We wash glass facades with two-person van crews and want to replace rope work on buildings within reach of a 30 m hose. We need a facade cleaning spray drone, fed with water from our pump on the ground.

1. Volume: 40 a year.
2. It lifts 30 m of filled 6 mm hose, 3.4 kg, and sprays 7 L/min at 200 bar, measured at the aircraft. Allow 25 N of recoil.
3. It hovers for 0.23 h (about 14 minutes) with the full hose. Our chargers suit 44.4 V lithium packs. Crews swap packs without tools.
4. The nozzle stays at least 400 mm ahead of the blade tips. Crews can change the jet's angle between flights without tools. In a spraying hover, at any hose length, it must reach within 5 degrees of level and at least 15 degrees down, for sills.
5. Ready to fly, it weighs at most 12 kg without hose and fits 2.1 m long, 1.7 m wide and 0.6 m high.
6. If it brushes a flat wall, the wall stays at least 40 mm from the blade tips on the wall side.
7. It measures its distance and angle to the glass and gives the pilot a forward picture.
8. The pilot can stop rotors and water from the transmitter even if the flight control has failed.
9. It works outdoors in rain and its own spray, and takes off from and lands on paving with the hose attached.
10. Our water fittings are G1/4 (ISO 228). Our fan tips have 12 mm flanges and sit under M14 x 1.5 union nuts.
11. The maker is a small aircraft equipment firm with machining, sheet metal, welding, plastics and electronics shops. Its suppliers cover castings, mouldings, rubber, springs, cable sets and finishing.

## Design

## What the hose and jet ask of the aircraft

I start from a mass budget of 9.0 kg without hose. The parts add up to about 10.3 kg, of which the battery is 3.0 kg, so I size the lift on the heavier figure. With the hose each of four rotors carries (10.3 + 3.4) x 9.81 / 4 = 34 N.

The recoil makes the aircraft lean nose down. With the full hose the lean is atan(25 / 134) = 10.5 degrees, and with almost no hose atan(25 / 101) = 14 degrees. The lance has to take that lean out of the jet.

## Four large rotors

Six rotors would survive a motor failure. With 559 mm propellers on 600 mm spacing, six span 1,759 mm across the points. Turned one way that exceeds the 1.7 m width; turned the other way, with 400 mm of nozzle reach, it comes to 2,159 mm and exceeds the length. Four rotors on a 780 mm square fit, but one failed motor brings the aircraft down. That could kill someone below, so before every flight crews must rope off the ground that a falling aircraft could reach. How far that is must be worked out before release, and the buyer asked whether sites allow it; until then the hazard stays open.

Each motor is a direct-drive outrunner of 170 rpm/V with a 22 x 6.5 inch propeller, giving 60 N against the 34 N of hover. Peak torque is 1.8 N m. At 0.056 N m/A that is 32 A, against a 60 A controller. The shaft runs in two sealed 688 bearings.

## A narrow body with swept arms

The arms leave the body at 29 degrees to the cross axis. At 45 degrees they would cross the body's side 120 mm from its middle and run into the electronics bay. At 29 degrees their roots end 195 mm fore and aft, and the bay between them stays clear.

The frame is two 7075 plates, 1.5 mm below and 1.2 mm above, held 45 mm apart by posts, arm clamps and channel-shaped side panels. The side panels are screwed to both plates and carry shear. Carbon would be lighter, but aluminium meets the mass limit and suits the maker's metal shops.

Each arm is a 35 x 0.8 mm tube of 6061. At full thrust the bending at the outer clamp is 60 N x 0.321 m = 19 N m, or 27 MPa on 718 mm³. Stiffness is the harder matter. The arm's 79 N/mm with 0.6 to 0.7 kg at its end gives 53 to 58 Hz at most. Hovering without hose, the rotors turn at about 5,800 x √(25 / 60) = 3,740 rpm, or 62 Hz, so the margin is thin and is to be worked out with the clamps' give, then tested. The rotors pass through that resonance as they spin up, so propeller balance matters.

## A lance that holds the nozzle, and a pipe that holds the pressure

Water at 7 L/min moves at 4.1 m/s in the hose. Shutting it off quickly adds about 1,000 x 1,000 x 4.1 Pa = 41 bar, so I design for 240 bar. A 28 x 0.8 mm aluminium tube used as the water pipe would see 24 x 26.4 / 1.6 = 396 MPa, which is beyond 6061. The tube therefore carries load but no pressure, and a 5 x 0.5 mm pipe of 316 runs inside it at 24 x 4 / 1 = 96 MPa. Its ends are turned from hexagon bar, welded on and passivated. The bought valve is closed at rest and rated at 350 bar.

A lance fixed level with the body would spray 10 to 14 degrees down. A driven tilt would add a sealed actuator for a lean that changes by only 3 or 4 degrees. I set the lance by hand instead. It turns on the rear cross bar in two plastic bushes, and a star knob clamps it to a slotted quadrant 240 mm ahead. The range is 11 degrees up to 9 down, and the slot's ends are the stops. The hose's 34 N at 0.135 m, plus the lance's own weight, make about 9 N m, or 38 N at the knob. A hand-tight M5 pulls about 1 kN, which holds 150 N on one face at 0.15 friction.

## Where the hose hangs

Hung from its coupling, the hose would pull 325 mm behind the rotors' centre and add 11 N m of pitch. A 1.8 m cord takes the weight to an eye on the lance instead, within 20 mm of that centre. The hose above the tie hangs slack.

## Guards, skids and battery

Each front rotor has a guard of 8 mm tubes bonded into printed nodes. The rim passes 68 mm outside the blade tips. It covers 96 degrees on the outboard wall side only, which saves mass but leaves the rear rotors bare.

Four 25 x 0.8 mm legs lean 25 degrees onto two skids 300 mm apart. For a 3 g landing on two legs, each takes 152 N. That gives 65 MPa in the leg at its socket's mouth and 38 MPa at the socket's weld.

The 12-cell, 12 Ah pack hangs under the tail and balances the lance and guards. It slides in from behind and is held by two hook-and-loop straps.

## Keeping spray out and wires short

The bay is closed by sealant at its panels and by a formed ASA cover on a foam gasket, squeezed from 3 to 1.9 mm by metal stop bushes. Two floor drains let out what gets in. The power board sits under the hatch, with the flight controller on soft dampers above it. Power and signal leads run inside the arms. The motor controllers lie in the pods, screwed to the aluminium mounts that take their heat. The valve and battery-data leads enter by sealed M8 sockets.

Two radars 210 mm apart under the nose give distance and, from their difference, angle. The camera sits between them. The radio's stop output opens the board's main switch and releases the valve without going through the flight controller.

## Making forty a year

At this volume I avoid moulds. Plates are laser-cut, tubes sawn and jig-drilled, clamps and mounts milled, and posts turned. Tees and guard nodes are printed in PA12, because their sockets meet at odd angles, and so are the pods. The cover is the one piece with its own forming tool, and its dome has 12 degrees of draft to leave the buck.

## Assembly and service

Lower clamps, posts and side panels go on the bottom plate first, then the nose housings and power board. The arms are built aside, laid in and plugged, and the top plate closes them. Avionics and cover follow, then battery tray, legs, cross bars and skids. The pressure-tested lance goes in tail first from the front. Guard tubes, battery and propellers come last.

Avionics lift out once the cover is off. Changing an arm means cutting the sealant round the top plate, which is the price of a dry bay.

## Check against the brief

- **Volume:** met, 40 a year with one forming tool.
- **Hose lift:** met, 34 N of 60 N per rotor.
- **Water:** pressure met by calculation, 240 bar peak against a 350 bar valve; each pipe is to be pressure-tested. The 0.9 mm tip passes at most 0.636 mm² x 200 m/s x 0.06 = 7.6 L/min, so 7 L/min after losses is to be measured.
- **Hover time:** missed by calculation. 533 Wh x 0.82 / 1,900 W = 0.23 h, with no slack, but at 1.8 x 34 / 60 = 1.02 N m the shafts alone take 4 x 1.02 x 457 rad/s = 1,865 W, before motor and controller losses. It needs a larger pack or more efficient propellers, then a test.
- **Battery:** met, 44.4 V, changed without tools.
- **Nozzle reach:** met by calculation. With the body level and the lance fully up, the nozzle is 548 mm ahead of the blade tips. In a spraying hover with the lance fully down, the lean cuts the level distance, and a lance 90 mm shorter would keep only 360 to 390 mm. With the jet 9 + 14 = 23 degrees down, this one keeps 360 + 90 x cos 23° = 443 mm, which stays above 400 mm up to 18 degrees of lean; the flight controller must be set to keep within that while spraying.
- **Jet angle:** met by calculation, within 3 degrees of level and at least 19 degrees down in still air; the lean that wind adds is to be worked out.
- **Mass:** met at about 10.3 kg of 12 kg, though 1.3 kg over my own budget.
- **Size:** met, 1,929 x 1,523 x 541 mm at the lance's worst settings, against 2,100 x 1,700 x 600 mm.
- **Wall contact:** met for a flat wall ahead. Head on, the lance touches first; turned until a guard touches, the gap is about 80 mm level and 50 mm at 25 degrees of lean. A narrow fin could pass beside the guard. Tail first, the bare rear blades would strike a wall: they need guards too, unless the buyer rules that case out. The strength of guard and lance in a knock is to be tested.
- **Wall sensing on wet glass, and the forward picture through a wet window:** to be tested.
- **Independent stop:** to be tested. The latching tail button is for use on the ground only.
- **Rain and spray, and heat in the closed pods:** to be tested.
- **Paving:** met at rest, with the nozzle head 23 mm clear at its lowest setting. It lies 967 mm ahead of the skids, so it strikes first in a landing over 1.4 degrees nose down; longer legs or less downward lance travel are needed. Hard landings, and landing without catching the hose under a skid, are to be tested.
- **Fittings:** met, G1/4, and M14 x 1.5 over 12 mm flanges.

design.py (build123d, millimetres) builds the pieces and their assembly, and ends with product, the parts list, where each made piece names the folder of its shop programs. Its other words: bodies: what moves as one, the first standing still; joins: how the copies of a body hold; joints: a tree, each at 0 in the pose drawn; holds_by: the pair that keeps a setting, or hand, or load; stops: copies that meet at the end of a range; cables: drawn only; order: each copy with the way it comes from, and how far; show: about six seconds of the product at work; yearly: how many are made in a year; spec: the ratings, loads, sizes and flows of such a product; drives: what moves each axis; tools: tool points with their payload; balances: it walks, flies, swims or balances. Part 1 of 3:

FILE: design.py
"""Hose-fed facade cleaning quadcopter. The lance points to +y; the skids stand on z = 0."""
import math

from build123d import *


def sin(degrees):
    return math.sin(math.radians(degrees))


def cos(degrees):
    return math.cos(math.radians(degrees))


def polar(radius, degrees):
    return radius * cos(degrees), radius * sin(degrees)


def both(*points):
    """The points and their mirror images across x = 0."""
    return [(side * x, y) for x, y in points for side in (1, -1)]


# ---------------------------------------------------------------- sizes
CORNERS = [(1, 1), (-1, 1), (-1, -1), (1, -1)]  # front right, front left, rear left, rear right
CLEAR = {2.2: 2.4, 3: 3.4, 3.5: 3.9, 4: 4.5}  # clearance holes
PITCH = {3: 0.5, 4: 0.7, 5: 0.8, 6: 1}
TAP_RUNOUT = 2  # a blind hole is drilled this far past its thread
GLUE_GAP = 0.2  # on the diameter of a bonded socket
LEAD_IN = 0.5
G14, G14_PITCH, G14_ROOT = 13.157, 1.337, 11.2  # G1/4 to ISO 228

MOTOR_AT, ARM_Z, ARM_ANGLE = 390, 410, 29
PLATE, THIN_PLATE, BAY = 1.5, 1.2, 45
FLOOR_Z, ROOF_Z = ARM_Z - BAY / 2, ARM_Z + BAY / 2
BELLY_Z, TOP_Z = FLOOR_Z - PLATE, ROOF_Z + THIN_PLATE
WAIST, WAIST_END, ARM_FREE, EAR, PLATE_CORNER = 120, 195, 315, 30, 6
PANEL, TAIL_T, END_Y, END_HALF, END_SCREW = 1.5, 2, 252, 88, 76
SIDE_T, SIDE_BEND, SIDE_HALF, SIDE_LIP, SIDE_LUG = 1, 1, 204, 8, 6.5  # the side panels are channels, and the frame's shear webs
SIDE_SCREWS = (-185, -135, -80, 0, 80, 135, 185)
FILLER_T, SEALANT, FLOOR_DRAINS = 3.5, 0.1, [(0, -235), (0, 230)]  # the drains open over the battery and into the sensor housing
HATCH, HATCH_R, BRIDGE, BRIDGE_WINDOW = (120, 256), 20, (152, 96), (44, 76)  # the opening under the cover and the deck across it
POST_D, POST_TAP, HIP_D, HIP_TAP = 7, 8, 8, 9
POSTS = both((85, -130), (85, 0), (85, 130)) + [(0, -143), (0, 143)]
CLAMP_W, CLAMP_T, CLAMP_GAP, CLAMP_SCREW, CLAMP_AT = 52, 8, 1, 21.5, (325, 390)
COVER_FLANGE, COVER_CORNER, COVER_WALL, COVER_SHEET = (184, 300), 14, 2.35, 3  # the wall as formed at the flange
DOME, DOME_CORNER, DOME_H, DOME_DRAFT, DOME_EDGE, DOME_FOOT = (148, 264), 36, 48, 12, 20, 4
GASKET, GASKET_SET, GASKET_OPEN = 3, 1.9, (156, 272)  # soft closed-cell EPDM foam, ASTM D1056 2A1, squeezed by 37% at the bushes
GASKET_BAND, GASKET_TAB, GASKET_ROOT = 5, 12, 2  # a band along the dome's foot, with a tab round each bush
COVER_BUSH, COVER_HOLE = (5, 12, 1), 5.5  # shank, flange and its thickness; it stops the screw on the top plate

ARM_D, ARM_WALL, ARM_ROOT, PIN_HOLE = 35, 0.8, 402, 3.2
POD_R, POD_TAIL_R, POD_TAIL_AT, POD_BOTTOM, POD_EDGE, POD_WALL, POD_SEAM = 42, 36, 23, -27, 18, 1.6, 8
DECK_T, DECK_Z = 3, BAY / 2
SEAT_L, SEAT_AT, SEAT_PITCH = 25, 30, 16  # the tube's seat under the deck
RIB, RIB_H, PHASE_HOLE, PHASE_AT = (64, 8), 3, 18, 21.5  # the motor's plug passes the hole
BUNG_T, BUNG_SLIT, BUNG_LEADS = 8, 0.5, [(5, 2, 4), (-5, 2, 4), (0, 9, 2.5)]  # across, up, diameter
MOUNT_CAP = (ARM_D, CLAMP_W, SEAT_L, 3)  # bore, width, length, wall
CAP_EAR, CAP_FLAT, CAP_SPOT = 6, 18, 6
END_SCREWS = [polar(38, 40), polar(38, -40)]
SHELL_SCREWS = [polar(38, 95), polar(38, -95), (-48.5, 21.5), (-48.5, -21.5)]
POD_BOSS, POD_PILOT, DRAIN = 6, 1.7, 4
LAMP, LAMP_BACK, LAMP_TILT, LAMP_SEAT = (7, 26), (11, 30, 2), 35, 4

# Motor, controller and propeller
BELL_D, BELL_Z, BELL_TOP, MOTOR_H, MOTOR_BASE, MOTOR_PCD, MOTOR_VENT = 70, 7, 28.5, 32, 6, 30, 16
STATOR_D, STACK, STACK_Z, SLOTS, POLES, AIR_GAP, MAGNET_T = 62, 10, 11, 24, 28, 0.3, 2
SHAFT_D, BEARING_D, BEARING_W, BEARING_RACE, BEARING_Z, SPINDLE_D = 8, 16, 5, 10.6, (2.5, 20), 20
ESC, ESC_EAR, ESC_EAR_T = (32, 44, 14), 27, 2
PHASE_PLUG, PHASE_PINS, PHASE_X, LAMP_PLUG_AT = (17, 8), 4, 2, (10, 16)  # MT60: over its corners, and its length
PROP_D, HUB_D, HUB_H, PROP_PILOT, PROP_SCREW, PROP_CAP_T = 559, 30, 8, 6, 10, 2
BLADE = [(11, 18, 4, 6, 4), (25, 22, 12, 5.5, 4.5), (50, 36, 21, 5, 6), (85, 49, 17, 4.5, 7), (135, 50, 11, 4, 8),
         (190, 42, 8, 3, 9), (240, 30, 6, 2.2, 10), (268, 18, 6, 1.5, 11), (PROP_D / 2, 7, 6, 1, 11)]  # radius, chord, angle, thickness, height
PROP_POSE = (-4, 42, -14, 72)

# Guards
GUARD_R, GUARD_FAN, GUARD_FOCUS, GUARD_Z, ROD_D, ROD_WALL = 385, 48, 98, 17, 8, 0.5
RING_W, RING_Z, RING_LIP, RING_OPEN = 6, 11, 2.5, 71
SOCKET_D, SIDE_SOCKET, NOSE_SOCKET = 13, (50, 85), (48, 76)  # floor and mouth along the spoke
STEADY, STEADY_AT = (42, 42, 20), 84  # the hub's saddle on the arm
NODE_L, NODE_STOP, NODE_WEB = 28, 8, 3

# Landing gear
SKID_X, SKID_Z, SKID_HALF, SKID_D, SKID_WALL, TEE_Y = 150, 13, 272, 16, 0.8, 210
LEG_D, LEG_WALL, LEG_LEAN, LEG_TURN, LEG_TOP = 25, 0.8, 25, 24, 9.5
FLANGE, FLANGE_T, FLANGE_SCREWS, FLANGE_VENT = [(29, 26), (-10, 20), (-29, 6)], 3, [(23, 20), (23, -20), (-23, 0)], 20  # half its outline; x is the way the leg leans
SOCKET_OD, SOCKET_WALL, SOCKET_L = 28, 1.3, 50
SLEEVE_D, TEE_D, TEE_SPAN, TEE_L, TEE_STOP, TEE_BOLT = 31, 24, (-24, 29), 56, 16, 22
FOOT_L, FOOT_END = 36, 4
BAR_D, BAR_FIT, BAR_WALL, BAR_Z, BAR_TEE_D, BAR_TEE_L, BAR_SLEEVE_L, BAR_BOLT = 12, 12.1, 1.5, (235, 139), 18, 38, 30, 28

# Lance
LANCE_POSE, LANCE_RISE = 5, 24
LANCE_UP, LANCE_DOWN = 11, 9  # up, it levels the jet while the aircraft leans against the recoil; down, its head stays 23 above the skids
LANCE_D, LANCE_WALL, LANCE_TAIL, LANCE_TIP = 28, 0.8, -132, 1375
BAND_D, BAND_AT, BAND_L = 32, 703, 24
COLLAR_D, COLLAR_AT, COLLAR_L, COLLAR_STOP, COLLAR_BORE = 50, 1098, 44, 26, 26.2
SHROUD_D, SHROUD_WALL, SHROUD_GRIP = 40, 0.8, 16
HEAD_AT, HEAD_L, NOSE_D, NOSE_BORE, NOSE_FLOOR, LUG_AT, THUMB_L = 1293, 40, 42, 35, 38, 31, 20
SADDLE_W, SADDLE_L, SADDLE_H, SADDLE_EYE, SADDLE_SCREW, SADDLE_EAR = 44, 28, 35, -4, 18, 16
SADDLE_GAP = (22, 17, 8)  # between its cheeks: width, depth and corner radius
HOSE_AT, HOSE_SADDLE = 135, (LANCE_D, SADDLE_W, 10, 7)  # the hose's weight hangs under the rotors' centre
LANCE_CAP = (LANCE_D, SADDLE_W, 8, 3)
QUADRANT_R, QUADRANT_T, QUADRANT_W, QUADRANT_SLOT, QUADRANT_BOSS = 240, 6, 16, 5.4, 22
BUSH_OD, BUSH_L, BUSH_FLANGE, BUSH_LIP, STOP_RING = 14, 9, 20, 1, (22, 8)
PIPE_D, PIPE_WALL, PIPE_SOCKET, WATER_BORE, NIPPLE_D = 5, 0.5, 8, 4, 8
SPIDER_D, SPIDER_L, SPIDER_WAIST, SPIDER_RIM, SPIDER_BOSS, SPIDER_PILOT = 25.8, 20, 9, 2.5, 8, 2.7
SPIDER_SCREW_AT = 363
SPIDERS = (HOSE_AT, SPIDER_SCREW_AT, BAND_AT, 1050)
PIPE_SEAT, PLUG_D = 5.1, 26.1
INLET_STUD, INLET_SPIGOT, INLET_RELIEF, INLET_FLATS, INLET_FLANGE, INLET_PLUG, INLET_NIPPLE, INLET_TAP = 13, 1.5, 2.5, 27, 6, 9, 12, 6
HOLDER_FLATS, HOLDER_AT, HOLDER_L, HOLDER_NECK = 17, 1306, 39, 10
UNION, UNION_PITCH, UNION_ROOT, UNION_STUD, UNION_RELIEF = 14, 1.5, 11.7, 12, 3  # M14 x 1.5, for a DIN 3870 union nut
UNION_NUT, NOZZLE_FLANGE, NOZZLE = (17, 15, 3), (12, 3), (8, 18, 7)  # flats, length, lip; diameter, thickness; diameter, length, flats
O_RING, O_RING_SEAT = (6, 1.5), 1.15  # squeezed by 23%
SEAL_T, SEAL_D, FITTING_STUD = 2.03, 20.57, 12
ORIFICE = 0.9  # 7 litres a minute and 25 N of recoil at 200 bar
VALVE, VALVE_LIFT, VALVE_SEAT, PLUNGER, COIL = (24, 24, 50), 2, 3, (8, 26), (26, 32)
ELBOW_L, ELBOW_TURN, ELBOW_DROP, HOSE_BORE, HOSE_D = 20, 40, 16, 6, 34
CORD_L, HOSE_TRAIL = 1800, 8  # from the eye to the hose's first tie, and its slant toward the pump; the hose stays slack above the tie to 25 degrees of lean

# Battery, nose housings and avionics
PACK, PACK_Y, PAD_T, HANGER_L = (186, 166, 51), -177, 2, 56
PACK_REAR, PACK_FRONT = PACK_Y - PACK[1] / 2, PACK_Y + PACK[1] / 2
HANGER_X, HANGER_Y, BUFFER = 99, (-220, -115), (10, 44)
HANGERS = both(*[(HANGER_X, y) for y in HANGER_Y], (24, PACK_FRONT + BUFFER[0] / 2))  # the straps draw the pack against soft sleeves on the front pair
TRAY_T, TRAY_EAR, TRAY_FRONT, TRAY_NOTCH = THIN_PLATE, 6, -82, (96, 44)
TRAY_WINDOW, TRAY_WINDOW_AT = (48, 48), both((29, -203), (29, -145))
STRAP_W, STRAP_T, STRAP_Z, PAD_W, PAD_X = 16, 1.5, (10, 41), 28, 70
DATA_PLUG, DATA_PLUG_Y, DATA_PLUG_Z = (12, 8), -151, 28
RADOME, RADOME_AT, RADOME_BOSSES = (32, 130, 50), (105, 171), [(0, -52), (0, 0)]
CHIN, CHIN_Y, CHIN_BOSSES = (160, 144, 42), 172, both((70, -58), (70, 36))
TUB_WALL, TUB_RAKE, TUB_CORNER, TUB_EDGE, TUB_BOSS, TUB_WELL, TUB_SEAT, CLINCH_HOLE = 1.6, 14, 8, 5, 9, 6.4, 3, 4.2
RADAR, RADAR_Y, CAMERA, CAMERA_Y, LENS_D = (22, 18, 30), 28, (22, 24, 26), 38, 14
WINDOW_D, WINDOW_T = 27, 1
RANGER, RANGER_AT, RANGER_HOLE = (30, 40, 14), (-36, -44), (10, -58)  # it looks down to the left of the lance, and the quadrant stands to the right
UNIT_SCREW = 6  # half the pitch of the two screws under a small unit
LEAD_HOLE, CHIN_HOLE, RADAR_LEAD_X = 8, (0, 170), 100
VALVE_PORT, DATA_PORT = (-102, -200), (-102, -98)
M8_SOCKET, M8_HOLE, M8_FLANGE, M8_PLUG, M8_REACH = (10, 12), 10.2, (13, 3), (12.5, 19, 24), 6.5  # M8 A-coded: thread and tail; the plug's body, its length to the bend and beyond
GROMMET, CHIN_GROMMET = (12, 8, 16, 2), (16, 12, 21, 2)  # hole, bore, rim and its thickness; a 4-pole signal plug passes
BOARD, BOARD_T, BOARD_LIFT, BOARD_HOLE_D, BOARD_HOLES = (110, 130), 1.6, 15, 3.2, both((50, -37), (50, 37))
OUTLET, OUTLET_X, FEED, FEED_X, PLUG_L = (16, 17, 8), 40, (22, 28, 10), 14, 10
OUTLET_PINS, FEED_PINS = (2.7, 7.2, 15.4), (3.8, 10.9, 24.6)  # XT60PW and XT90PW: hole, pitch, and way in from the edge
PILOT, PILOT_BASE, DAMPERS = (44, 60, 14), (70, 60, PLATE), both((29, -24), (29, 24))
DAMPER_D, DAMPER_H, DAMPER_NECK, DAMPER_RIM, DAMPER_WALL = 13, 12, 6.5, 9.5, 1  # 4 x 0.45 N/mm under 70 g: 25 Hz, against 60 Hz and more from the rotors
SIGNAL, SUPPLY, SIGNAL_DEEP, SIGNAL_PROUD, COAX_PLUG = (6.4, 4.2), (8.9, 4.2), 4, 3, (4, 6)  # JST GH with 4 and with 6 poles; MMCX
PORT_PITCH, PORT_ROWS, RADIO_PORT = 9, (3.5, 9), 6
RADIO, RADIO_X = (26, 60, 14), 53
MAST_Y, MAST_D, MAST_L, MAST_BORE, PUCK = 205, 16, 60, 9, (64, 18)
MAST_FOOT, MAST_HEAD, MAST_SPIGOT, INSERT = (36, 6), (54, 18, 3), 12, (4, 4)
MAST_SCREWS, PUCK_SCREWS = [polar(13, angle) for angle in (90, 200, 340)], both((22, 3))  # uneven, so that the compass goes on one way only
AERIAL_AT, AERIAL = (62, -240), (11, 88)
MAIN_X, MAIN, MAIN_FLANGE, MAIN_SCREW, BUTTON_X, BUTTON_HOLE, BUTTON_TRAVEL = -40, (32, 17, 16), (60, 23, 4), 23, 18, 16.2, 2.5

# ---------------------------------------------------------------- sizes that follow
UNDER_DECK = DECK_Z - DECK_T
ARM_END = SEAT_AT - SEAT_L / 2
ARM_L = ARM_ROOT - ARM_END
ARM_HOLES = [(ARM_ROOT - at, PIN_HOLE, (1, 0, 0), False) for at in (CLAMP_AT[1], SEAT_AT)]
SEAT_SCREWS = [(-SEAT_AT + i * SEAT_PITCH / 2, j * CLAMP_SCREW) for i in (-1, 1) for j in (-1, 1)]
MOTOR_SCREWS = [polar(MOTOR_PCD / 2, 45 + 90 * k) for k in range(4)]
ESC_SCREWS = [(0, ESC_EAR), (0, -ESC_EAR)]
ESC_TOP = UNDER_DECK - RIB_H
FOCUS, TIP = Vector(-GUARD_FOCUS, 0), Vector(polar(GUARD_R, GUARD_FAN))
SPOKE_WAY, RIM_WAY = (TIP - FOCUS).normalized(), (TIP - Vector(GUARD_R, 0)).normalized()
SIDE_SPOKE_L = round((TIP - FOCUS).length - SIDE_SOCKET[0] - NODE_STOP - 0.5)
NOSE_SPOKE_L = GUARD_R - NOSE_SOCKET[0] - NODE_STOP
RIM_L = round((TIP - Vector(GUARD_R, 0)).length - NODE_STOP + SOCKET_D / 2)
LEG_UP = Vector(-sin(LEG_LEAN) * sin(LEG_TURN), -sin(LEG_LEAN) * cos(LEG_TURN), cos(LEG_LEAN))  # the front right leg
LEG_SPAN = (BELLY_Z - SKID_Z) / LEG_UP.Z
LEG_L = math.floor(LEG_SPAN - LEG_TOP - TEE_STOP)
SKID_L = 2 * SKID_HALF
SKID_HOLES = [(SKID_HALF + j * (TEE_Y + TEE_BOLT), PIN_HOLE, (0, 1, 0), True) for j in (-1, 1)]
SOCKET_START = FLANGE_T / cos(LEG_LEAN)


def leg_point(corner, z):
    p = Vector(SKID_X, TEE_Y, SKID_Z) + LEG_UP * ((z - SKID_Z) / LEG_UP.Z)
    return Vector(corner[0] * p.X, corner[1] * p.Y, z)


REAR_BAR, FRONT_BAR = leg_point((1, -1), BAR_Z[0]), leg_point((1, 1), BAR_Z[1])
REAR_BAR_L, FRONT_BAR_L = (math.floor(2 * (bar.X - TEE_STOP)) for bar in (REAR_BAR, FRONT_BAR))
REAR_BAR_HOLES, FRONT_BAR_HOLES = ([(length / 2 + i * (bar.X - BAR_BOLT), PIN_HOLE, (1, 0, 0), True) for i in (-1, 1)] for bar, length in ((REAR_BAR, REAR_BAR_L), (FRONT_BAR, FRONT_BAR_L)))
QUADRANT_EYE = Vector(FRONT_BAR.Y - REAR_BAR.Y, FRONT_BAR.Z - REAR_BAR.Z)
LANCE_L = COLLAR_AT + COLLAR_STOP - LANCE_TAIL
SHROUD_AT = COLLAR_AT + COLLAR_L - SHROUD_GRIP
SHROUD_L = HEAD_AT + SHROUD_GRIP - SHROUD_AT
PIPE_AT = LANCE_TAIL + INLET_PLUG + INLET_NIPPLE - PIPE_SOCKET
PIPE_L = HOLDER_AT + PIPE_SOCKET - PIPE_AT
VALVE_AT = LANCE_TAIL - INLET_FLANGE - SEAL_T
COUPLING_AT = VALVE_AT - VALVE[2] - SEAL_T
NOZZLE_AT = HOLDER_AT + HOLDER_L
SADDLE_STEP = SADDLE_L / 2 - LANCE_CAP[2]
SADDLE_CAP = SADDLE_STEP + LANCE_CAP[2] / 2
SADDLE_SCREWS = [(i * SADDLE_SCREW, SADDLE_EAR, SADDLE_CAP) for i in (1, -1)]
TRAY_Z = BELLY_Z - HANGER_L
PAD, PACK_Z = (PAD_W, PACK[1] - 8), TRAY_Z + PAD_T
BOARD_Z, BRIDGE_Z, COVER_Z = FLOOR_Z + BOARD_LIFT, TOP_Z + PLATE, TOP_Z + GASKET_SET
BUSH_SHANK, PANEL_H = GASKET_SET + COVER_WALL, BAY - 2 * SEALANT
SIDE_HOLES = both(*[(WAIST - SIDE_LUG, y) for y in SIDE_SCREWS])
LENS_Z = CAMERA[2] - LENS_D / 2 - 2

# ---------------------------------------------------------------- frames of reference
UP, DOWN = (Align.CENTER, Align.CENTER, Align.MIN), (Align.CENTER, Align.CENTER, Align.MAX)
FLIP = Rot(180, 0, 0)


def aim(point, z_dir, x_dir=None):
    return Plane(Vector(point), x_dir=x_dir, z_dir=z_dir).location


def spot(place, *point):
    return (place * Pos(*point)).position


def way(place, *direction):
    return spot(place, *direction) - place.position


def flat(place, x, y):
    return tuple(spot(place, x, y, 0))[:2]


def leg_up(corner):
    return Vector(corner[0] * LEG_UP.X, corner[1] * LEG_UP.Y, LEG_UP.Z)


def square_to(direction, axis):
    return (Vector(direction) - axis * axis.dot(Vector(direction))).normalized()


ARMS = [aim((i * MOTOR_AT, j * MOTOR_AT, ARM_Z), (0, 0, 1), (i * cos(ARM_ANGLE), j * sin(ARM_ANGLE), 0)) for i, j in CORNERS]
CLAMPS = [arm * Pos(-at, 0, 0) for arm in ARMS for at in CLAMP_AT]
CLAMP_HOLES = [flat(clamp, 0, y) for clamp in CLAMPS for y in (-CLAMP_SCREW, CLAMP_SCREW)]
PIN_HOLES = [flat(clamp, 0, 0) for clamp in CLAMPS[1::2]]
LAMP_PLACE = Pos(POD_R - POD_EDGE, 0, POD_BOTTOM + POD_EDGE) * Rot(0, 90 + LAMP_TILT, 0) * Pos(0, 0, POD_EDGE - LAMP_SEAT)
HIPS = [aim(leg_point(c, BELLY_Z), (0, 0, 1), (c[0] * sin(LEG_TURN), c[1] * cos(LEG_TURN), 0)) for c in CORNERS]
LEGS = [hip * Rot(0, 180 - LEG_LEAN, 0) for hip in HIPS]  # z runs down the leg
HIP_POSTS = [flat(hip, *p) for hip in HIPS for p in FLANGE_SCREWS]
BRIDGE_SCREWS = HIP_POSTS[2::3]
PANEL_POSTS = [(i * END_SCREW, j * (END_Y - POST_D / 2)) for i, j in CORNERS]
TEES = [aim(leg_point(c, SKID_Z), (0, c[1], 0), square_to(leg_up(c), Vector(0, 1, 0))) for c in CORNERS]
PIVOT = Vector(0, REAR_BAR.Y, REAR_BAR.Z)
LANCE = Pos(PIVOT) * Rot(-LANCE_POSE, 0, 0) * Pos(0, 0, LANCE_RISE) * Rot(-90, 0, 0)  # z along the jet, y down
RADOMES = [Pos(x, y, BELLY_Z) for x, y in both(RADOME_AT)]
CHIN_PLACE = Pos(0, CHIN_Y, BELLY_Z)
NOSE_SCREWS = [flat(pod, *p) for pod in RADOMES for p in RADOME_BOSSES] + [flat(CHIN_PLACE, *p) for p in CHIN_BOSSES]
GROMMETS = both((RADAR_LEAD_X, RADOME_AT[1] + RADAR_Y))
RADIO_SCREWS = [(RADIO_X, y) for y in (-RADIO[1] / 3, RADIO[1] / 3)]
TAIL, NOSE = (aim((0, j * (END_Y + t), ARM_Z), (0, j, 0), (1, 0, 0)) for j, t in ((-1, TAIL_T), (1, PANEL)))  # the end panels' outer faces
PANEL_SCREWS = both((END_SCREW, 0))
PHASE_SOCKET, LAMP_SOCKET = (Pos(*at, -ESC[2]) * FLIP for at in ((PHASE_X, 0), LAMP_PLUG_AT))  # under the motor controller
DATA_SOCKET = aim((-PACK[0] / 2, DATA_PLUG_Y - PACK_Y, DATA_PLUG_Z), (-1, 0, 0), (0, -1, 0))  # in the pack's left side


def pilot_port(column, row, j):
    """A socket in the flight controller's front (j = 1) or back."""
    return aim((column * PORT_PITCH, j * PILOT[1] / 2, PILOT_BASE[2] + PORT_ROWS[row]), (0, j, 0), (-j, 0, 0))


def radio_port(i, j):
    return aim((i * RADIO_PORT, j * RADIO[1] / 2, RADIO[2] / 2), (0, j, 0), (-j, 0, 0))


PILOT_PORTS = {**{f"motor {k + 1}": pilot_port(1.5 * i, 0, j) for k, (i, j) in enumerate(CORNERS)}, "right radar": pilot_port(1.5, 1, 1), "left radar": pilot_port(-1.5, 1, 1),
               "rangefinder": pilot_port(-0.5, 0, 1), "receiver": pilot_port(0.5, 0, 1), "battery": pilot_port(-1.5, 1, -1), "radio": pilot_port(1.5, 1, -1), "spray": pilot_port(-0.5, 0, -1)}
RADIO_PORTS = {"board": radio_port(-1, 1), "camera": radio_port(1, 1), "pilot": radio_port(-1, -1)}
SUPPLY_PORT, COAX_PORT = pilot_port(0, 1, 1), radio_port(1, -1)


# ---------------------------------------------------------------- features
def rod(start, direction, length, d):
    return Solid.make_cylinder(d / 2, length, Plane(Vector(start), z_dir=direction))


def turned(*profile):
    """A solid of revolution about z through (radius, z) points."""
    with BuildPart() as piece:
        with BuildSketch(Plane.XZ):
            Polygon(*profile, align=None)
        revolve(axis=Axis.Z)
    return piece.part


def ring(outer, bore, length, z=0):
    return turned((bore / 2, z), (outer / 2, z), (outer / 2, z + length), (bore / 2, z + length))


def tapped(d, depth):
    """A blind tapped hole from z = 0 down, with its drilled run-out and point."""
    r, end = (d - PITCH[d]) / 2, -depth - TAP_RUNOUT
    return turned((0, 0), (d / 2, 0), (d / 2, -depth), (r, -depth), (r, end), (0, end - r * 0.6))


def bonded_bore(start, direction, length, d):
    """A socket for a tube, from its floor to its mouth, with a lead-in."""
    r = (d + GLUE_GAP) / 2
    return aim(start, direction) * turned((0, 0), (r, 0), (r, length - LEAD_IN), (r + 2 * LEAD_IN, length + LEAD_IN), (0, length + LEAD_IN))


def tube(d, wall, length, holes=()):
    """Sawn tube along z; a hole is (z, diameter, direction, right through)."""
    with BuildPart() as piece:
        with BuildSketch():
            Circle(d / 2)
            Circle(d / 2 - wall, mode=Mode.SUBTRACT)
        extrude(amount=length)
        for z, hole, side, through in holes:
            add(rod(Vector(0, 0, z) + Vector(side) * d, -Vector(side), d * (2 if through else 1), hole), mode=Mode.SUBTRACT)
    return piece.part


def holes(points, d):
    with BuildSketch() as pattern:
        with Locations(*points):
            Circle(d / 2)
    return pattern.sketch


# ---------------------------------------------------------------- centre frame
def plate_outline():
    quarter = [(WAIST, WAIST_END), flat(ARMS[0], -ARM_FREE, -EAR), flat(ARMS[0], -ARM_FREE, EAR)]
    half = quarter + [(-x, y) for x, y in quarter[::-1]]
    with BuildSketch() as outline:
        Polygon(*half, *[(-x, -y) for x, y in half], align=None)
        fillet(outline.vertices(), PLATE_CORNER)
        add(holes(CLAMP_HOLES + POSTS + PANEL_POSTS + SIDE_HOLES, CLEAR[3]), mode=Mode.SUBTRACT)
    return outline.sketch


def make_bottom_plate():
    with BuildPart() as plate:
        with BuildSketch():
            add(plate_outline())
            add(holes(PIN_HOLES + HANGERS + BOARD_HOLES, CLEAR[3]), mode=Mode.SUBTRACT)
            add(holes(NOSE_SCREWS, CLINCH_HOLE), mode=Mode.SUBTRACT)
            add(holes(HIP_POSTS, CLEAR[4]), mode=Mode.SUBTRACT)
            add(holes(GROMMETS, GROMMET[0]), mode=Mode.SUBTRACT)
            add(holes([CHIN_HOLE], CHIN_GROMMET[0]), mode=Mode.SUBTRACT)
            add(holes([VALVE_PORT, DATA_PORT], M8_HOLE), mode=Mode.SUBTRACT)
            add(holes(FLOOR_DRAINS, DRAIN), mode=Mode.SUBTRACT)
        extrude(amount=PLATE)
    return plate.part


def make_top_plate():
    with BuildPart() as plate:
        with BuildSketch():
            add(plate_outline())
            RectangleRounded(*HATCH, HATCH_R, mode=Mode.SUBTRACT)
            add(holes(HIP_POSTS + [(x, MAST_Y + y) for x, y in MAST_SCREWS], CLEAR[3]), mode=Mode.SUBTRACT)
            add(holes([(0, MAST_Y)], MAST_SPIGOT + 0.4), mode=Mode.SUBTRACT)
            add(holes([AERIAL_AT], 6.4), mode=Mode.SUBTRACT)
        extrude(amount=THIN_PLATE)
    return plate.part


def make_avionics_deck():
    with BuildPart() as deck:
        with BuildSketch():
            RectangleRounded(*BRIDGE, 2 * PLATE_CORNER)
            RectangleRounded(*BRIDGE_WINDOW, PLATE_CORNER, mode=Mode.SUBTRACT)
            add(holes(BRIDGE_SCREWS + RADIO_SCREWS, CLEAR[3]), mode=Mode.SUBTRACT)
            add(holes(DAMPERS, DAMPER_NECK), mode=Mode.SUBTRACT)
        extrude(amount=PLATE)
    return deck.part


def side_flange():
    """A flange of the side panel, from the web's outer face up, with a lug for each clinch nut."""
    lugs = [(x, SIDE_LUG) for x in SIDE_SCREWS]
    with BuildSketch() as flange:
        Rectangle(2 * SIDE_HALF, SIDE_LIP, align=(Align.CENTER, Align.MIN))
        add(holes(lugs, 2 * SIDE_LUG))
        add(holes(lugs, CLINCH_HOLE), mode=Mode.SUBTRACT)
    return flange.sketch


def make_side_panel():
    with BuildPart() as panel:
        with BuildSketch(Plane.YZ):
            with Locations((0, BAY / 2)):
                RectangleRounded(BAY, BAY, SIDE_BEND + SIDE_T)
                RectangleRounded(BAY - 2 * SIDE_T, BAY - 2 * SIDE_T, SIDE_BEND, mode=Mode.SUBTRACT)
        extrude(amount=SIDE_HALF, both=True)
        extrude(Plane.XZ * side_flange(), BAY, both=True, mode=Mode.INTERSECT)
    return panel.part


def make_corner_filler():
    """About an arm's outer clamp. It lies behind the clamp's split, and closes the bay from the side panel to the end panel."""
    back, side = -CLAMP_T / 2 - SEALANT, -CLAMP_W / 2 - SEALANT
    side_y, end_y = SIDE_HALF + SEALANT, END_Y - SEALANT
    heel = [flat(CLAMPS[0].inverse(), x, side_y) for x in (WAIST, WAIST - SIDE_LIP)]
    toe = [flat(CLAMPS[0].inverse(), END_HALF - 2 * FILLER_T, y) for y in (end_y - FILLER_T, end_y)]
    meet = [(u, v + (x - u) * sin(ARM_ANGLE) / cos(ARM_ANGLE)) for u, (x, v) in zip((back - FILLER_T, back), toe)]
    with BuildPart() as filler:
        with BuildSketch():
            Polygon((back, side), meet[1], toe[1], toe[0], meet[0], (back - FILLER_T, side + FILLER_T), heel[1], heel[0], (FILLER_T, side), align=None)
        extrude(amount=BAY / 2 - SEALANT, both=True)
        add(rod((0, 0, 0), (-1, 0, 0), CLAMP_W, ARM_D + GLUE_GAP), mode=Mode.SUBTRACT)
    return filler.part


def end_panel():
    with BuildSketch() as outline:
        RectangleRounded(2 * END_HALF, PANEL_H, 1)
        add(holes(PANEL_SCREWS, CLEAR[3]), mode=Mode.SUBTRACT)
    return outline.sketch


def make_nose_panel():
    with BuildPart() as panel:
        extrude(end_panel(), PANEL)
    return panel.part


def make_tail_panel():
    with BuildPart() as panel:
        with BuildSketch():
            add(end_panel())
            with Locations((MAIN_X, 0)):
                Rectangle(MAIN[0] + 0.6, MAIN[1] + 0.6, mode=Mode.SUBTRACT)
            add(holes([(MAIN_X - MAIN_SCREW, 0), (MAIN_X + MAIN_SCREW, 0)], CLEAR[3]), mode=Mode.SUBTRACT)
            add(holes([(BUTTON_X, 0)], BUTTON_HOLE), mode=Mode.SUBTRACT)
        extrude(amount=TAIL_T)
    return panel.part


def seat_profile(bore, width, height):
    """Half of a split clamp, across its tube: it lies on +y, half the gap from the tube's axis."""
    with BuildSketch() as profile:
        with Locations((0, CLAMP_GAP / 2)):
            Rectangle(width, height - CLAMP_GAP / 2, align=(Align.CENTER, Align.MIN))
        Circle(bore / 2, mode=Mode.SUBTRACT)
        chamfer(profile.vertices().group_by(Axis.Y)[0], LEAD_IN)
    return profile.sketch


def arm_clamp(hole, pinned):
    with BuildPart() as clamp:
        extrude(seat_profile(ARM_D, CLAMP_W, BAY / 2), CLAMP_T / 2, both=True)
        for x in (-CLAMP_SCREW, CLAMP_SCREW) + (0,) * pinned:
            add(rod((x, 0, 0), (0, 1, 0), BAY, hole), mode=Mode.SUBTRACT)
    return clamp.part


def make_lower_clamp():
    """Tapped M3; the tip of the middle screw clocks the tube."""
    return arm_clamp(3, True)


def make_upper_clamp():
    return arm_clamp(CLEAR[3], False)


def post(length, d=POST_D, foot=(3, POST_TAP)):
    with BuildPart() as piece:
        Cylinder(d / 2, length, align=UP)
        chamfer(piece.edges().filter_by(GeomType.CIRCLE), LEAD_IN)
        add(FLIP * tapped(*foot), mode=Mode.SUBTRACT)
        add(Pos(0, 0, length) * tapped(3, POST_TAP), mode=Mode.SUBTRACT)
    return piece.part


def make_hip_post():
    """Ties a leg's flange to both plates."""
    return post(BAY, HIP_D, (4, HIP_TAP))


def make_panel_post():
    """Tapped M3 across its middle for an end panel."""
    with BuildPart() as piece:
        add(post(BAY))
        with Locations(aim((0, 0, BAY / 2), (0, 1, 0))):
            Hole(3 / 2)
    return piece.part


def make_frame_post():
    return post(BAY)


def make_tray_hanger():
    return post(HANGER_L)


def cover_form(grow, base):
    """The cover's inner face on a slab, or a face grown out from it."""
    lean = DOME_H * math.tan(math.radians(DOME_DRAFT))
    with BuildPart() as form:
        with Locations((0, 0, grow)):
            Box(*base, 10, align=DOWN)
        for z, inset in ((grow, -grow * 0.8), (DOME_H + grow, lean - grow * 0.8)):
            with BuildSketch(Plane.XY.offset(z)):
                RectangleRounded(DOME[0] - 2 * inset, DOME[1] - 2 * inset, DOME_CORNER - inset)
        loft(ruled=True)
        fillet(form.edges().group_by(Axis.Z)[-1], DOME_EDGE + grow)
        fillet(form.faces().filter_by(Plane.XY).sort_by(Axis.Z)[1].inner_wires()[0].edges(), DOME_FOOT - grow)
    return form.part


def make_cover():
    with BuildPart() as cover:
        with BuildSketch():
            RectangleRounded(*COVER_FLANGE, COVER_CORNER)
            add(holes(POSTS, COVER_HOLE), mode=Mode.SUBTRACT)
        extrude(amount=2 * DOME_H)
        add(cover_form(COVER_WALL, [2 * s for s in COVER_FLANGE]), mode=Mode.INTERSECT)
        add(cover_form(0, [2 * s for s in COVER_FLANGE]), mode=Mode.SUBTRACT)
    return cover.part


def make_cover_gasket():
    with BuildPart() as gasket:
        with BuildSketch():
            RectangleRounded(*[size + 2 * GASKET_BAND for size in GASKET_OPEN], DOME_CORNER + GASKET_BAND)
            for x, y in POSTS:
                with Locations(Location((x / 2, y / 2), math.degrees(math.atan2(y, x)))):
                    SlotCenterToCenter(math.hypot(x, y), GASKET_TAB)
            offset(amount=GASKET_ROOT)
            offset(amount=-GASKET_ROOT)  # rounds the tabs' roots
            RectangleRounded(*GASKET_OPEN, DOME_CORNER, mode=Mode.SUBTRACT)
            add(holes(POSTS, COVER_HOLE), mode=Mode.SUBTRACT)
        extrude(amount=GASKET)
    return gasket.part


def make_cover_bush():
    b, r, rim, top = CLEAR[3] / 2, COVER_BUSH[0] / 2, COVER_BUSH[1] / 2, BUSH_SHANK + COVER_BUSH[2]
    return turned((b, 0), (r - 0.3, 0), (r, 0.3), (r, BUSH_SHANK), (rim, BUSH_SHANK), (rim, top), (b, top))


def make_battery_tray():
    edge = PACK[0] / 2
    ears = [(x, y + k * TRAY_EAR) for y in HANGER_Y for x, k in ((edge, -3), (HANGER_X + TRAY_EAR, -1.2), (HANGER_X + TRAY_EAR, 1.2), (edge, 3))]
    half = [(edge, PACK_REAR), *ears, (TRAY_NOTCH[0] / 2, TRAY_FRONT)]
    with BuildPart() as tray:
        with BuildSketch() as outline:
            Polygon(*half, *[(-x, y) for x, y in half[::-1]], align=None)
            with Locations((0, PACK_REAR)):
                Rectangle(*TRAY_NOTCH, mode=Mode.SUBTRACT)  # fingers grip the pack here
            fillet(outline.vertices(), PLATE_CORNER)
            with Locations(*TRAY_WINDOW_AT):
                RectangleRounded(*TRAY_WINDOW, 10, mode=Mode.SUBTRACT)
            add(holes(HANGERS, CLEAR[3]), mode=Mode.SUBTRACT)
        extrude(amount=TRAY_T)
    return tray.part


def make_battery_pad():
    with BuildPart() as pad:
        with BuildSketch():
            RectangleRounded(*PAD, 3)
        extrude(amount=PAD_T)
    return pad.part


def tub(size, bosses):
    """An open housing that hangs from z = 0, with a raked front, wells for its screws and a drain."""
    def form(inset, top):
        w, l, h = size[0] / 2 - inset, size[1] / 2 - inset, size[2] - inset
        with BuildPart() as solid:
            with BuildSketch(Plane.YZ):
                Polygon((-l, top), (-l, -h), (l - TUB_RAKE, -h), (l, top), align=None)
            extrude(amount=w, both=True)
            fillet(solid.edges().group_by(Axis.Z)[1], TUB_CORNER - inset)
            fillet(solid.edges().group_by(Axis.Z)[0], TUB_EDGE - inset)
        return solid.part

    with BuildPart() as housing:
        add(form(0, 0))
        add(form(TUB_WALL, 1), mode=Mode.SUBTRACT)
        with Locations(*bosses):
            Cylinder(TUB_BOSS / 2, size[2] - TUB_WALL / 2, align=DOWN)
            Hole(CLEAR[3] / 2)
        with Locations(*[(x, y, -TUB_SEAT) for x, y in bosses]):
            Cylinder(TUB_WELL / 2, size[2], align=DOWN, mode=Mode.SUBTRACT)
        with Locations((0, -size[1] / 4)):
            Hole(DRAIN / 2)
    return housing.part


def make_radar_pod():
    with BuildPart() as pod:
        add(tub(RADOME, RADOME_BOSSES))
        with Locations(*both((UNIT_SCREW, RADAR_Y))):
            Hole(CLEAR[3] / 2)
    return pod.part


def make_sensor_housing():
    with BuildPart() as housing:
        add(tub(CHIN, CHIN_BOSSES))
        with Locations(*both((UNIT_SCREW, CAMERA_Y)), *[(RANGER_AT[0] + x, RANGER_AT[1]) for x in (UNIT_SCREW, -UNIT_SCREW)]):
            Hole(CLEAR[3] / 2)
        with Locations(RANGER_HOLE):
            Hole(LEAD_HOLE / 2)
        add(rod((0, CAMERA_Y, TUB_WALL - CHIN[2] + LENS_Z), (0, 1, 0), CHIN[1], LENS_D + 6), mode=Mode.SUBTRACT)
    return housing.part


def make_camera_window():
    with BuildPart() as window:
        Cylinder(WINDOW_D / 2, WINDOW_T, align=UP)
    return window.part


def make_mast():
    """The receiver's plug passes its bore."""
    r, spigot, under_head = MAST_D / 2, MAST_SPIGOT / 2, MAST_L - MAST_HEAD[2]
    with BuildPart() as mast:
        add(turned((0, -PLATE), (spigot - LEAD_IN, -PLATE), (spigot, LEAD_IN - PLATE), (spigot, 0), (MAST_FOOT[0] / 2, 0), (MAST_FOOT[0] / 2, MAST_FOOT[1]), (r, MAST_FOOT[1]), (r, MAST_L),
                   (spigot, MAST_L), (spigot, MAST_L + PLATE - LEAD_IN), (spigot - LEAD_IN, MAST_L + PLATE), (0, MAST_L + PLATE)))
        fillet(mast.edges().filter_by_position(Axis.Z, MAST_FOOT[1], MAST_FOOT[1]), 2)
        with BuildSketch(Plane.XY.offset(under_head)):
            SlotOverall(*MAST_HEAD[:2])
            add(holes(PUCK_SCREWS, CLEAR[3]), mode=Mode.SUBTRACT)
        extrude(amount=MAST_HEAD[2])
        extrude(holes(MAST_SCREWS, INSERT[0]), INSERT[1] + 1, mode=Mode.SUBTRACT)  # take heat-set inserts
        Hole(MAST_BORE / 2)
    return mast.part


def make_power_board():
    with BuildPart() as board:
        with BuildSketch():
            Rectangle(*BOARD)
            add(holes(BOARD_HOLES, BOARD_HOLE_D), mode=Mode.SUBTRACT)
            for x, j, (hole, pitch, inward) in [(i * OUTLET_X, j, OUTLET_PINS) for i, j in CORNERS] + [(i * FEED_X, -1, FEED_PINS) for i in (1, -1)]:
                with Locations((x, j * (BOARD[1] / 2 - inward))), GridLocations(pitch, 0, 2, 1):
                    Circle(hole / 2, mode=Mode.SUBTRACT)
        extrude(amount=BOARD_T)
    return board.part


# ---------------------------------------------------------------- arms and pods, about the motor's axis with x outward
def make_arm_tube():
    return tube(ARM_D, ARM_WALL, ARM_L, ARM_HOLES)


def make_arm_bung():
    """Closes the arm's root. The leads are laid in through slits, which the tube squeezes shut."""
    with BuildPart() as bung:
        with BuildSketch():
            Circle(ARM_D / 2)
            for x, y, d in BUNG_LEADS:
                with Locations(Location((x, y), math.degrees(math.atan2(y, x)))):
                    Circle(d / 2, mode=Mode.SUBTRACT)
                    Rectangle(ARM_D, BUNG_SLIT, align=(Align.MIN, Align.CENTER), mode=Mode.SUBTRACT)
        extrude(amount=BUNG_T)
    return bung.part


def pod_plan(grow=0):
    turn = math.degrees(math.asin((POD_R - POD_TAIL_R) / POD_TAIL_AT)) + 90
    (a, b), (c, d) = polar(POD_R + grow, turn), polar(POD_TAIL_R + grow, turn)
    with BuildSketch() as plan:
        with BuildLine():
            ThreePointArc((a, -b), (POD_R + grow, 0), (a, b))
            Line((a, b), (c - POD_TAIL_AT, d))
            ThreePointArc((c - POD_TAIL_AT, d), (-POD_TAIL_AT - POD_TAIL_R - grow, 0), (c - POD_TAIL_AT, -d))
            Line((c - POD_TAIL_AT, -d), (a, -b))
        make_face()
    return plan.sketch


def make_motor_mount():
    with BuildPart() as mount:
        with BuildSketch(Plane.XY.offset(UNDER_DECK)):
            add(pod_plan())
        extrude(amount=DECK_T)
        with BuildSketch(Plane.YZ.offset(-SEAT_AT)):
            add(seat_profile(ARM_D, CLAMP_W, UNDER_DECK))
        extrude(amount=SEAT_L / 2, both=True)
        with BuildSketch(Plane.XY.offset(UNDER_DECK)):
            SlotOverall(*RIB, rotation=90)  # carries the controller and takes its heat
        extrude(amount=-RIB_H)
        for points, d in ((MOTOR_SCREWS, CLEAR[4]), (SEAT_SCREWS + ESC_SCREWS, 3), (END_SCREWS + SHELL_SCREWS, CLEAR[2.2]), ([(PHASE_AT, 0)], PHASE_HOLE)):
            with Locations(*points):
                Hole(d / 2)
    return mount.part


def clamp_cap(bore, width, length, wall, screws=()):
    """The loose half of a split clamp, with spot faces for its screws at (x, z)."""
    top = bore / 2 + wall
    with BuildPart() as cap:
        with BuildSketch():
            add(seat_profile(bore, width, top))
            Polygon((width / 2, 0), (width / 2, CAP_EAR + 1), (CAP_FLAT / 2, top), (-CAP_FLAT / 2, top), (-width / 2, CAP_EAR + 1), (-width / 2, 0), align=None, mode=Mode.INTERSECT)
        extrude(amount=length / 2, both=True)
        for x, z in screws:
            add(rod((x, 0, z), (0, 1, 0), top, CLEAR[3]), mode=Mode.SUBTRACT)
            add(rod((x, CAP_EAR + CLAMP_GAP / 2, z), (0, 1, 0), top, CAP_SPOT), mode=Mode.SUBTRACT)
    return cap.part


MOUNT_CAP_SCREWS = [(y, x + SEAT_AT) for x, y in SEAT_SCREWS]
LANCE_CAP_SCREWS = both((SADDLE_SCREW, 0))


def make_mount_cap():
    with BuildPart() as cap:
        add(clamp_cap(*MOUNT_CAP, MOUNT_CAP_SCREWS))
        add(rod((0, 0, 0), (0, 1, 0), BAY, 3), mode=Mode.SUBTRACT)  # M3; the screw's tip clocks the mount on the tube
    return cap.part


def pod_form(inset):
    with BuildPart() as form:
        with BuildSketch(Plane.XY.offset(POD_BOTTOM + inset)):
            add(pod_plan(-inset))
        extrude(amount=UNDER_DECK - POD_BOTTOM)
        fillet(form.edges().group_by(Axis.Z)[0], POD_EDGE - inset)
    return form.part


def pod_half(side, screws):
    with BuildPart() as half:
        add(pod_form(0))
        add(pod_form(POD_WALL), mode=Mode.SUBTRACT)
        split(bisect_by=Plane((POD_SEAM + 0.1 * side, 0, 0), z_dir=(side, 0, 0)))
        with Locations(*[(x, y, UNDER_DECK) for x, y in screws]):
            Cylinder(POD_BOSS / 2, 12, align=DOWN)
            Cylinder(POD_PILOT / 2, 9, align=DOWN, mode=Mode.SUBTRACT)
        add(pod_form(0), mode=Mode.INTERSECT)
    return half.part


def make_pod_shell():
    with BuildPart() as shell:
        add(pod_half(-1, SHELL_SCREWS))
        with BuildSketch(Plane.YZ.offset(-SEAT_AT)):
            with Locations((0, ARM_D / 2)):
                SlotCenterToCenter(ARM_D, ARM_D + 0.6, rotation=90)  # goes up round the arm
        extrude(amount=-POD_R, mode=Mode.SUBTRACT)
        with Locations((-ARM_END, 0, POD_BOTTOM)):
            Hole(DRAIN / 2, 2 * POD_WALL)
    return shell.part


def make_pod_end():
    with BuildPart() as end:
        add(pod_half(1, END_SCREWS))
        with Locations(LAMP_PLACE):
            Box(*LAMP_BACK[:2], LAMP_SEAT, align=UP)
        add(pod_form(0), mode=Mode.INTERSECT)
        with Locations(LAMP_PLACE):
            Box(LAMP[0] + GLUE_GAP, LAMP[1] + GLUE_GAP, 4 * LAMP_SEAT, mode=Mode.SUBTRACT)
            Box(LAMP_BACK[0] + 1, LAMP_BACK[1] + 1, 2 * LAMP_SEAT, align=DOWN, mode=Mode.SUBTRACT)
    return end.part


def make_propeller_cap():
    with BuildPart() as cap:
        with BuildSketch():
            Circle(HUB_D / 2)
            add(holes(both((PROP_SCREW, 0)), CLEAR[3]), mode=Mode.SUBTRACT)
        extrude(amount=PROP_CAP_T)
    return cap.part


# ---------------------------------------------------------------- guards
def across(v):
    return Vector(v.X, -v.Y, v.Z)


def make_guard_hub():
    lift = Vector(0, 0, GUARD_Z)
    sockets = [(lift, Vector(1, 0), NOSE_SOCKET), (FOCUS + lift, SPOKE_WAY, SIDE_SOCKET), (FOCUS + lift, across(SPOKE_WAY), SIDE_SOCKET)]
    mouth = FOCUS + SPOKE_WAY * (SIDE_SOCKET[1] - 4)
    with BuildPart() as hub:
        with BuildSketch(Plane.XY.offset(RING_Z)):
            add(pod_plan(RING_W))
        extrude(amount=DECK_Z + RING_LIP - RING_Z)
        chamfer(hub.edges().filter_by(Plane.XY), 1.5)
        with BuildSketch(Plane.XY.offset(GUARD_Z)):
            Polygon(FOCUS, across(mouth), (POD_R / 2, -POD_R), (POD_R / 2, POD_R), mouth, align=None)
        extrude(amount=NODE_WEB / 2, both=True)
        with BuildSketch(Plane.YZ.offset(-STEADY_AT)):
            with Locations((0, GUARD_Z)):
                RectangleRounded(*STEADY[1:], 6)
        extrude(amount=STEADY[0] / 2, both=True)
        for start, direction, (floor, end) in sockets:
            add(rod(start + direction * floor * 0.4, direction, end - floor * 0.4, SOCKET_D))
            add(bonded_bore(start + direction * floor, direction, end - floor, ROD_D), mode=Mode.SUBTRACT)
        with BuildSketch(Plane.XY.offset(DECK_Z)):
            add(pod_plan(0.3))
        extrude(amount=-DECK_Z, mode=Mode.SUBTRACT)
        add(rod((0, 0, 0), (-1, 0, 0), ARM_FREE, ARM_D + 0.2), mode=Mode.SUBTRACT)
        for points, d in (([(0, 0)], RING_OPEN), (END_SCREWS + SHELL_SCREWS, CLEAR[2.2]), (SEAT_SCREWS[:2], CLEAR[3])):
            with Locations(*points):
                Hole(d / 2)
    return hub.part


def guard_node(directions, through=None):
    with BuildPart() as node:
        with BuildSketch():
            Polygon((0, 0), *[d * (NODE_L - 3) for d in directions], align=None)
        extrude(amount=NODE_WEB / 2, both=True)
        Sphere(SOCKET_D / 2 + 1, rotation=(90, 0, 10))
        for direction in directions:
            add(rod((0, 0, 0), direction, NODE_L, SOCKET_D))
        for direction in directions:
            floor = -NODE_L if direction is through else NODE_STOP
            add(bonded_bore(direction * floor, direction, NODE_L - floor, ROD_D), mode=Mode.SUBTRACT)
    return node.part


def make_guard_nose():
    return guard_node([RIM_WAY, Vector(-1, 0), across(RIM_WAY)])


def make_guard_corner():
    """The rim rod slides in through it."""
    rim = -RIM_WAY
    return guard_node([-SPOKE_WAY, rim], rim)


def make_side_spoke():
    return tube(ROD_D, ROD_WALL, SIDE_SPOKE_L)


def make_nose_spoke():
    return tube(ROD_D, ROD_WALL, NOSE_SPOKE_L)


def make_guard_rim():
    return tube(ROD_D, ROD_WALL, RIM_L)

# ---------------------------------------------------------------- landing gear
def make_leg_flange():
    with BuildPart() as flange:
        with BuildSketch() as outline:
            Polygon(*FLANGE, *[(x, -y) for x, y in FLANGE[::-1]], align=None)
            fillet(outline.vertices(), PLATE_CORNER)
            add(holes(FLANGE_SCREWS, CLEAR[4]), mode=Mode.SUBTRACT)
            Circle(FLANGE_VENT / 2, mode=Mode.SUBTRACT)
        extrude(amount=FLANGE_T)
    return flange.part


def make_leg_socket():
    with BuildPart() as socket:
        with Locations((0, 0, -SOCKET_OD)):
            add(tube(SOCKET_OD, SOCKET_WALL, SOCKET_OD + SOCKET_L))
        split(bisect_by=Plane((0, 0, SOCKET_START), z_dir=(sin(LEG_LEAN), 0, cos(LEG_LEAN))))
    return socket.part


def make_leg():
    return tube(LEG_D, LEG_WALL, LEG_L)


def make_skid():
    return tube(SKID_D, SKID_WALL, SKID_L, SKID_HOLES)


def make_skid_tee():
    """z runs out along the skid."""
    up = Vector(math.hypot(LEG_UP.X, LEG_UP.Z), 0, LEG_UP.Y)
    with BuildPart() as tee:
        add(rod((0, 0, TEE_SPAN[0]), (0, 0, 1), TEE_SPAN[1] - TEE_SPAN[0], TEE_D))
        chamfer(tee.edges().filter_by(GeomType.CIRCLE), 1)
        add(aim((0, 0, 0), up, (0, 1, 0)) * turned((0, 0), (TEE_D / 2 - 1, 0), (SLEEVE_D / 2, TEE_STOP - 2), (SLEEVE_D / 2, TEE_L - 1), (SLEEVE_D / 2 - 1, TEE_L), (0, TEE_L)))
        add(rod((0, -TEE_D / 2 - 0.5, TEE_BOLT), (0, 1, 0), TEE_D + 1, 8))  # flats for the bolt and its nut
        add(bonded_bore(up * TEE_STOP, up, TEE_L - TEE_STOP, LEG_D), mode=Mode.SUBTRACT)
        for z in TEE_SPAN:
            add(bonded_bore((0, 0, 0), (0, 0, z), abs(z), SKID_D), mode=Mode.SUBTRACT)
        add(rod((0, -TEE_D, TEE_BOLT), (0, 1, 0), 2 * TEE_D, CLEAR[3]), mode=Mode.SUBTRACT)
    return tee.part


def make_bar_tee():
    """z runs up the leg."""
    bar = Vector(math.hypot(LEG_UP.Y, LEG_UP.Z), 0, -LEG_UP.X)
    with BuildPart() as tee:
        Cylinder(SLEEVE_D / 2, BAR_SLEEVE_L, rotation=(0, 0, 180))
        chamfer(tee.edges().filter_by(GeomType.CIRCLE), 1)
        add(rod((0, 0, 0), bar, BAR_TEE_L, BAR_TEE_D))
        add(rod(bar * BAR_BOLT - Vector(0, BAR_TEE_D / 2 + 0.5, 0), (0, 1, 0), BAR_TEE_D + 1, 8))  # flats for the bolt and its nut
        add(rod(bar * BAR_BOLT - Vector(0, BAR_TEE_D, 0), (0, 1, 0), 2 * BAR_TEE_D, CLEAR[3]), mode=Mode.SUBTRACT)
        for side in (1, -1):
            add(bonded_bore((0, 0, 0), (0, 0, side), BAR_SLEEVE_L / 2, LEG_D), mode=Mode.SUBTRACT)
        add(bonded_bore(bar * TEE_STOP, bar, BAR_TEE_L - TEE_STOP, BAR_D), mode=Mode.SUBTRACT)
    return tee.part


def make_rear_bar():
    return tube(BAR_D, BAR_WALL, REAR_BAR_L, REAR_BAR_HOLES)


def make_front_bar():
    return tube(BAR_D, BAR_WALL, FRONT_BAR_L, FRONT_BAR_HOLES)


def make_stop_ring():
    with BuildPart() as piece:
        add(ring(STOP_RING[0], BAR_FIT, STOP_RING[1]))
        chamfer(piece.edges().filter_by(GeomType.CIRCLE), LEAD_IN)
        add(rod((0, 0, STOP_RING[1] / 2), (1, 0, 0), STOP_RING[0], 3), mode=Mode.SUBTRACT)
    return piece.part


def make_quadrant():
    """About the lance's pivot, x forward and y up."""
    knee = Vector(polar(QUADRANT_R, -LANCE_DOWN))
    arc = CenterArc((0, 0), QUADRANT_R, -LANCE_DOWN, LANCE_DOWN + LANCE_UP)
    with BuildPart() as quadrant:
        with BuildSketch() as outline:
            SlotArc(arc, QUADRANT_W)
            SlotCenterPoint((knee + QUADRANT_EYE) / 2, QUADRANT_EYE, QUADRANT_W - 2)
            add(holes([QUADRANT_EYE], QUADRANT_BOSS))
            fillet([v for v in outline.vertices() if 0 < (Vector(v) - knee).dot(QUADRANT_EYE - knee) and abs(Vector(v).length - QUADRANT_R - QUADRANT_W / 2) < 0.01 and v.Y < -QUADRANT_W], 4)
            fillet([v for v in outline.vertices() if abs((Vector(v) - QUADRANT_EYE).length - QUADRANT_BOSS / 2) < 0.01 and v.X < QUADRANT_EYE.X], 4)
            SlotArc(arc, QUADRANT_SLOT, mode=Mode.SUBTRACT)
            add(holes([QUADRANT_EYE], BAR_FIT), mode=Mode.SUBTRACT)
        extrude(amount=QUADRANT_T)
        add(rod(QUADRANT_EYE + Vector(0, 0, QUADRANT_T / 2), (0, -1, 0), QUADRANT_BOSS, 3), mode=Mode.SUBTRACT)
    return quadrant.part


# ---------------------------------------------------------------- lance, along z with y down
def saddle():
    """The cap's screws go up through a step at its front, where a driver reaches them from below."""
    with BuildPart() as piece:
        with BuildSketch():
            add(seat_profile(LANCE_D, SADDLE_W, SADDLE_H))
            with Locations((0, SADDLE_H)):
                RectangleRounded(SADDLE_GAP[0], 2 * SADDLE_GAP[1], SADDLE_GAP[2], mode=Mode.SUBTRACT)
        extrude(amount=SADDLE_L / 2, both=True)
        with Locations((0, SADDLE_EAR, SADDLE_STEP)):
            Box(SADDLE_W, SADDLE_H, SADDLE_L, align=(Align.CENTER, Align.MIN, Align.MIN), mode=Mode.SUBTRACT)
        with Locations(*[aim(at, (0, 1, 0)) for at in SADDLE_SCREWS]):
            Hole(CLEAR[3] / 2)
    return piece.part


def make_pivot_saddle():
    with BuildPart() as piece:
        add(saddle())
        with Locations(aim((0, LANCE_RISE, SADDLE_EYE), (1, 0, 0))):
            Hole(BUSH_OD / 2)
    return piece.part


def make_clamp_saddle():
    """Its right cheek is tapped M5 for the knob."""
    with BuildPart() as piece:
        add(saddle())
        add(rod((0, LANCE_RISE, SADDLE_EYE), (1, 0, 0), SADDLE_W, 5), mode=Mode.SUBTRACT)
    return piece.part


def make_lance_cap():
    """Tapped M3."""
    with BuildPart() as cap:
        add(clamp_cap(*LANCE_CAP))
        with Locations(*[aim((x, 0, z), (0, 1, 0)) for x, z in LANCE_CAP_SCREWS]):
            Hole(3 / 2)
    return cap.part


def make_hose_saddle():
    """Tapped M4 for the hose eye."""
    with BuildPart() as piece:
        add(clamp_cap(*HOSE_SADDLE, LANCE_CAP_SCREWS))
        add(rod((0, 0, 0), (0, 1, 0), LANCE_D, 4), mode=Mode.SUBTRACT)
    return piece.part


INLET_HOLES = [(1, 0, 0), (-1, 0, 0)]
LANCE_HOLES = [(INLET_PLUG / 2, CLEAR[3], side, False) for side in INLET_HOLES] + [(SPIDER_SCREW_AT - LANCE_TAIL, CLEAR[3.5], (1, 0, 0), False)]


def make_lance_tube():
    return tube(LANCE_D, LANCE_WALL, LANCE_L, LANCE_HOLES)


def make_lance_band():
    with BuildPart() as band:
        Cylinder(BAND_D / 2, BAND_L)
        chamfer(band.edges().filter_by(GeomType.CIRCLE), LEAD_IN)
        for side in (1, -1):
            add(bonded_bore((0, 0, 0), (0, 0, side), BAND_L / 2, LANCE_D), mode=Mode.SUBTRACT)
    return band.part


def make_lance_sleeve():
    return tube(SHROUD_D, SHROUD_WALL, SHROUD_L)


def make_lance_collar():
    with BuildPart() as collar:
        add(turned((0, 0), (LANCE_D / 2 + 4, 0), (COLLAR_D / 2, 8), (COLLAR_D / 2, COLLAR_L - 3), (COLLAR_D / 2 - 3, COLLAR_L), (0, COLLAR_L)))
        with PolarLocations(COLLAR_D / 2 + 1.5, 12, 15):
            Hole(3)  # finger flutes
        add(bonded_bore((0, 0, COLLAR_STOP), (0, 0, -1), COLLAR_STOP, LANCE_D), mode=Mode.SUBTRACT)
        add(bonded_bore((0, 0, COLLAR_L - SHROUD_GRIP), (0, 0, 1), SHROUD_GRIP, SHROUD_D), mode=Mode.SUBTRACT)
        Hole(COLLAR_BORE / 2)
    return collar.part


def make_nozzle_head():
    length = LANCE_TIP - HEAD_AT
    with BuildPart() as head:
        add(turned((0, 0), (COLLAR_D / 2 - 3, 0), (COLLAR_D / 2, 3), (COLLAR_D / 2, HEAD_L), (NOSE_D / 2, HEAD_L + 5), (NOSE_D / 2, length), (0, length)))
        fillet(head.edges().group_by(Axis.Z)[-1], 2.5)
        add(rod((0, 0, LUG_AT), (-1, 0, 0), COLLAR_D / 2 + 1, 12))
        add(rod((0, 0, NOSE_FLOOR), (0, 0, 1), length, NOSE_BORE), mode=Mode.SUBTRACT)
        add(bonded_bore((0, 0, SHROUD_GRIP), (0, 0, -1), SHROUD_GRIP, SHROUD_D), mode=Mode.SUBTRACT)
        add(Rot(0, 0, 30) * hexagon(HOLDER_FLATS + 0.4, 0, length), mode=Mode.SUBTRACT)  # holds the nozzle's holder against the spanner
        add(turned((0, SHROUD_GRIP), (HOLDER_FLATS / 2 + 3, SHROUD_GRIP), (HOLDER_FLATS / 2, SHROUD_GRIP + 3), (0, SHROUD_GRIP + 3)), mode=Mode.SUBTRACT)
        add(rod((0, 0, LUG_AT), (-1, 0, 0), COLLAR_D, CLEAR[4]), mode=Mode.SUBTRACT)
        add(rod((-COLLAR_D / 2 - 1, 0, LUG_AT), (1, 0, 0), 7, 5), mode=Mode.SUBTRACT)  # takes a heat-set insert
    return head.part
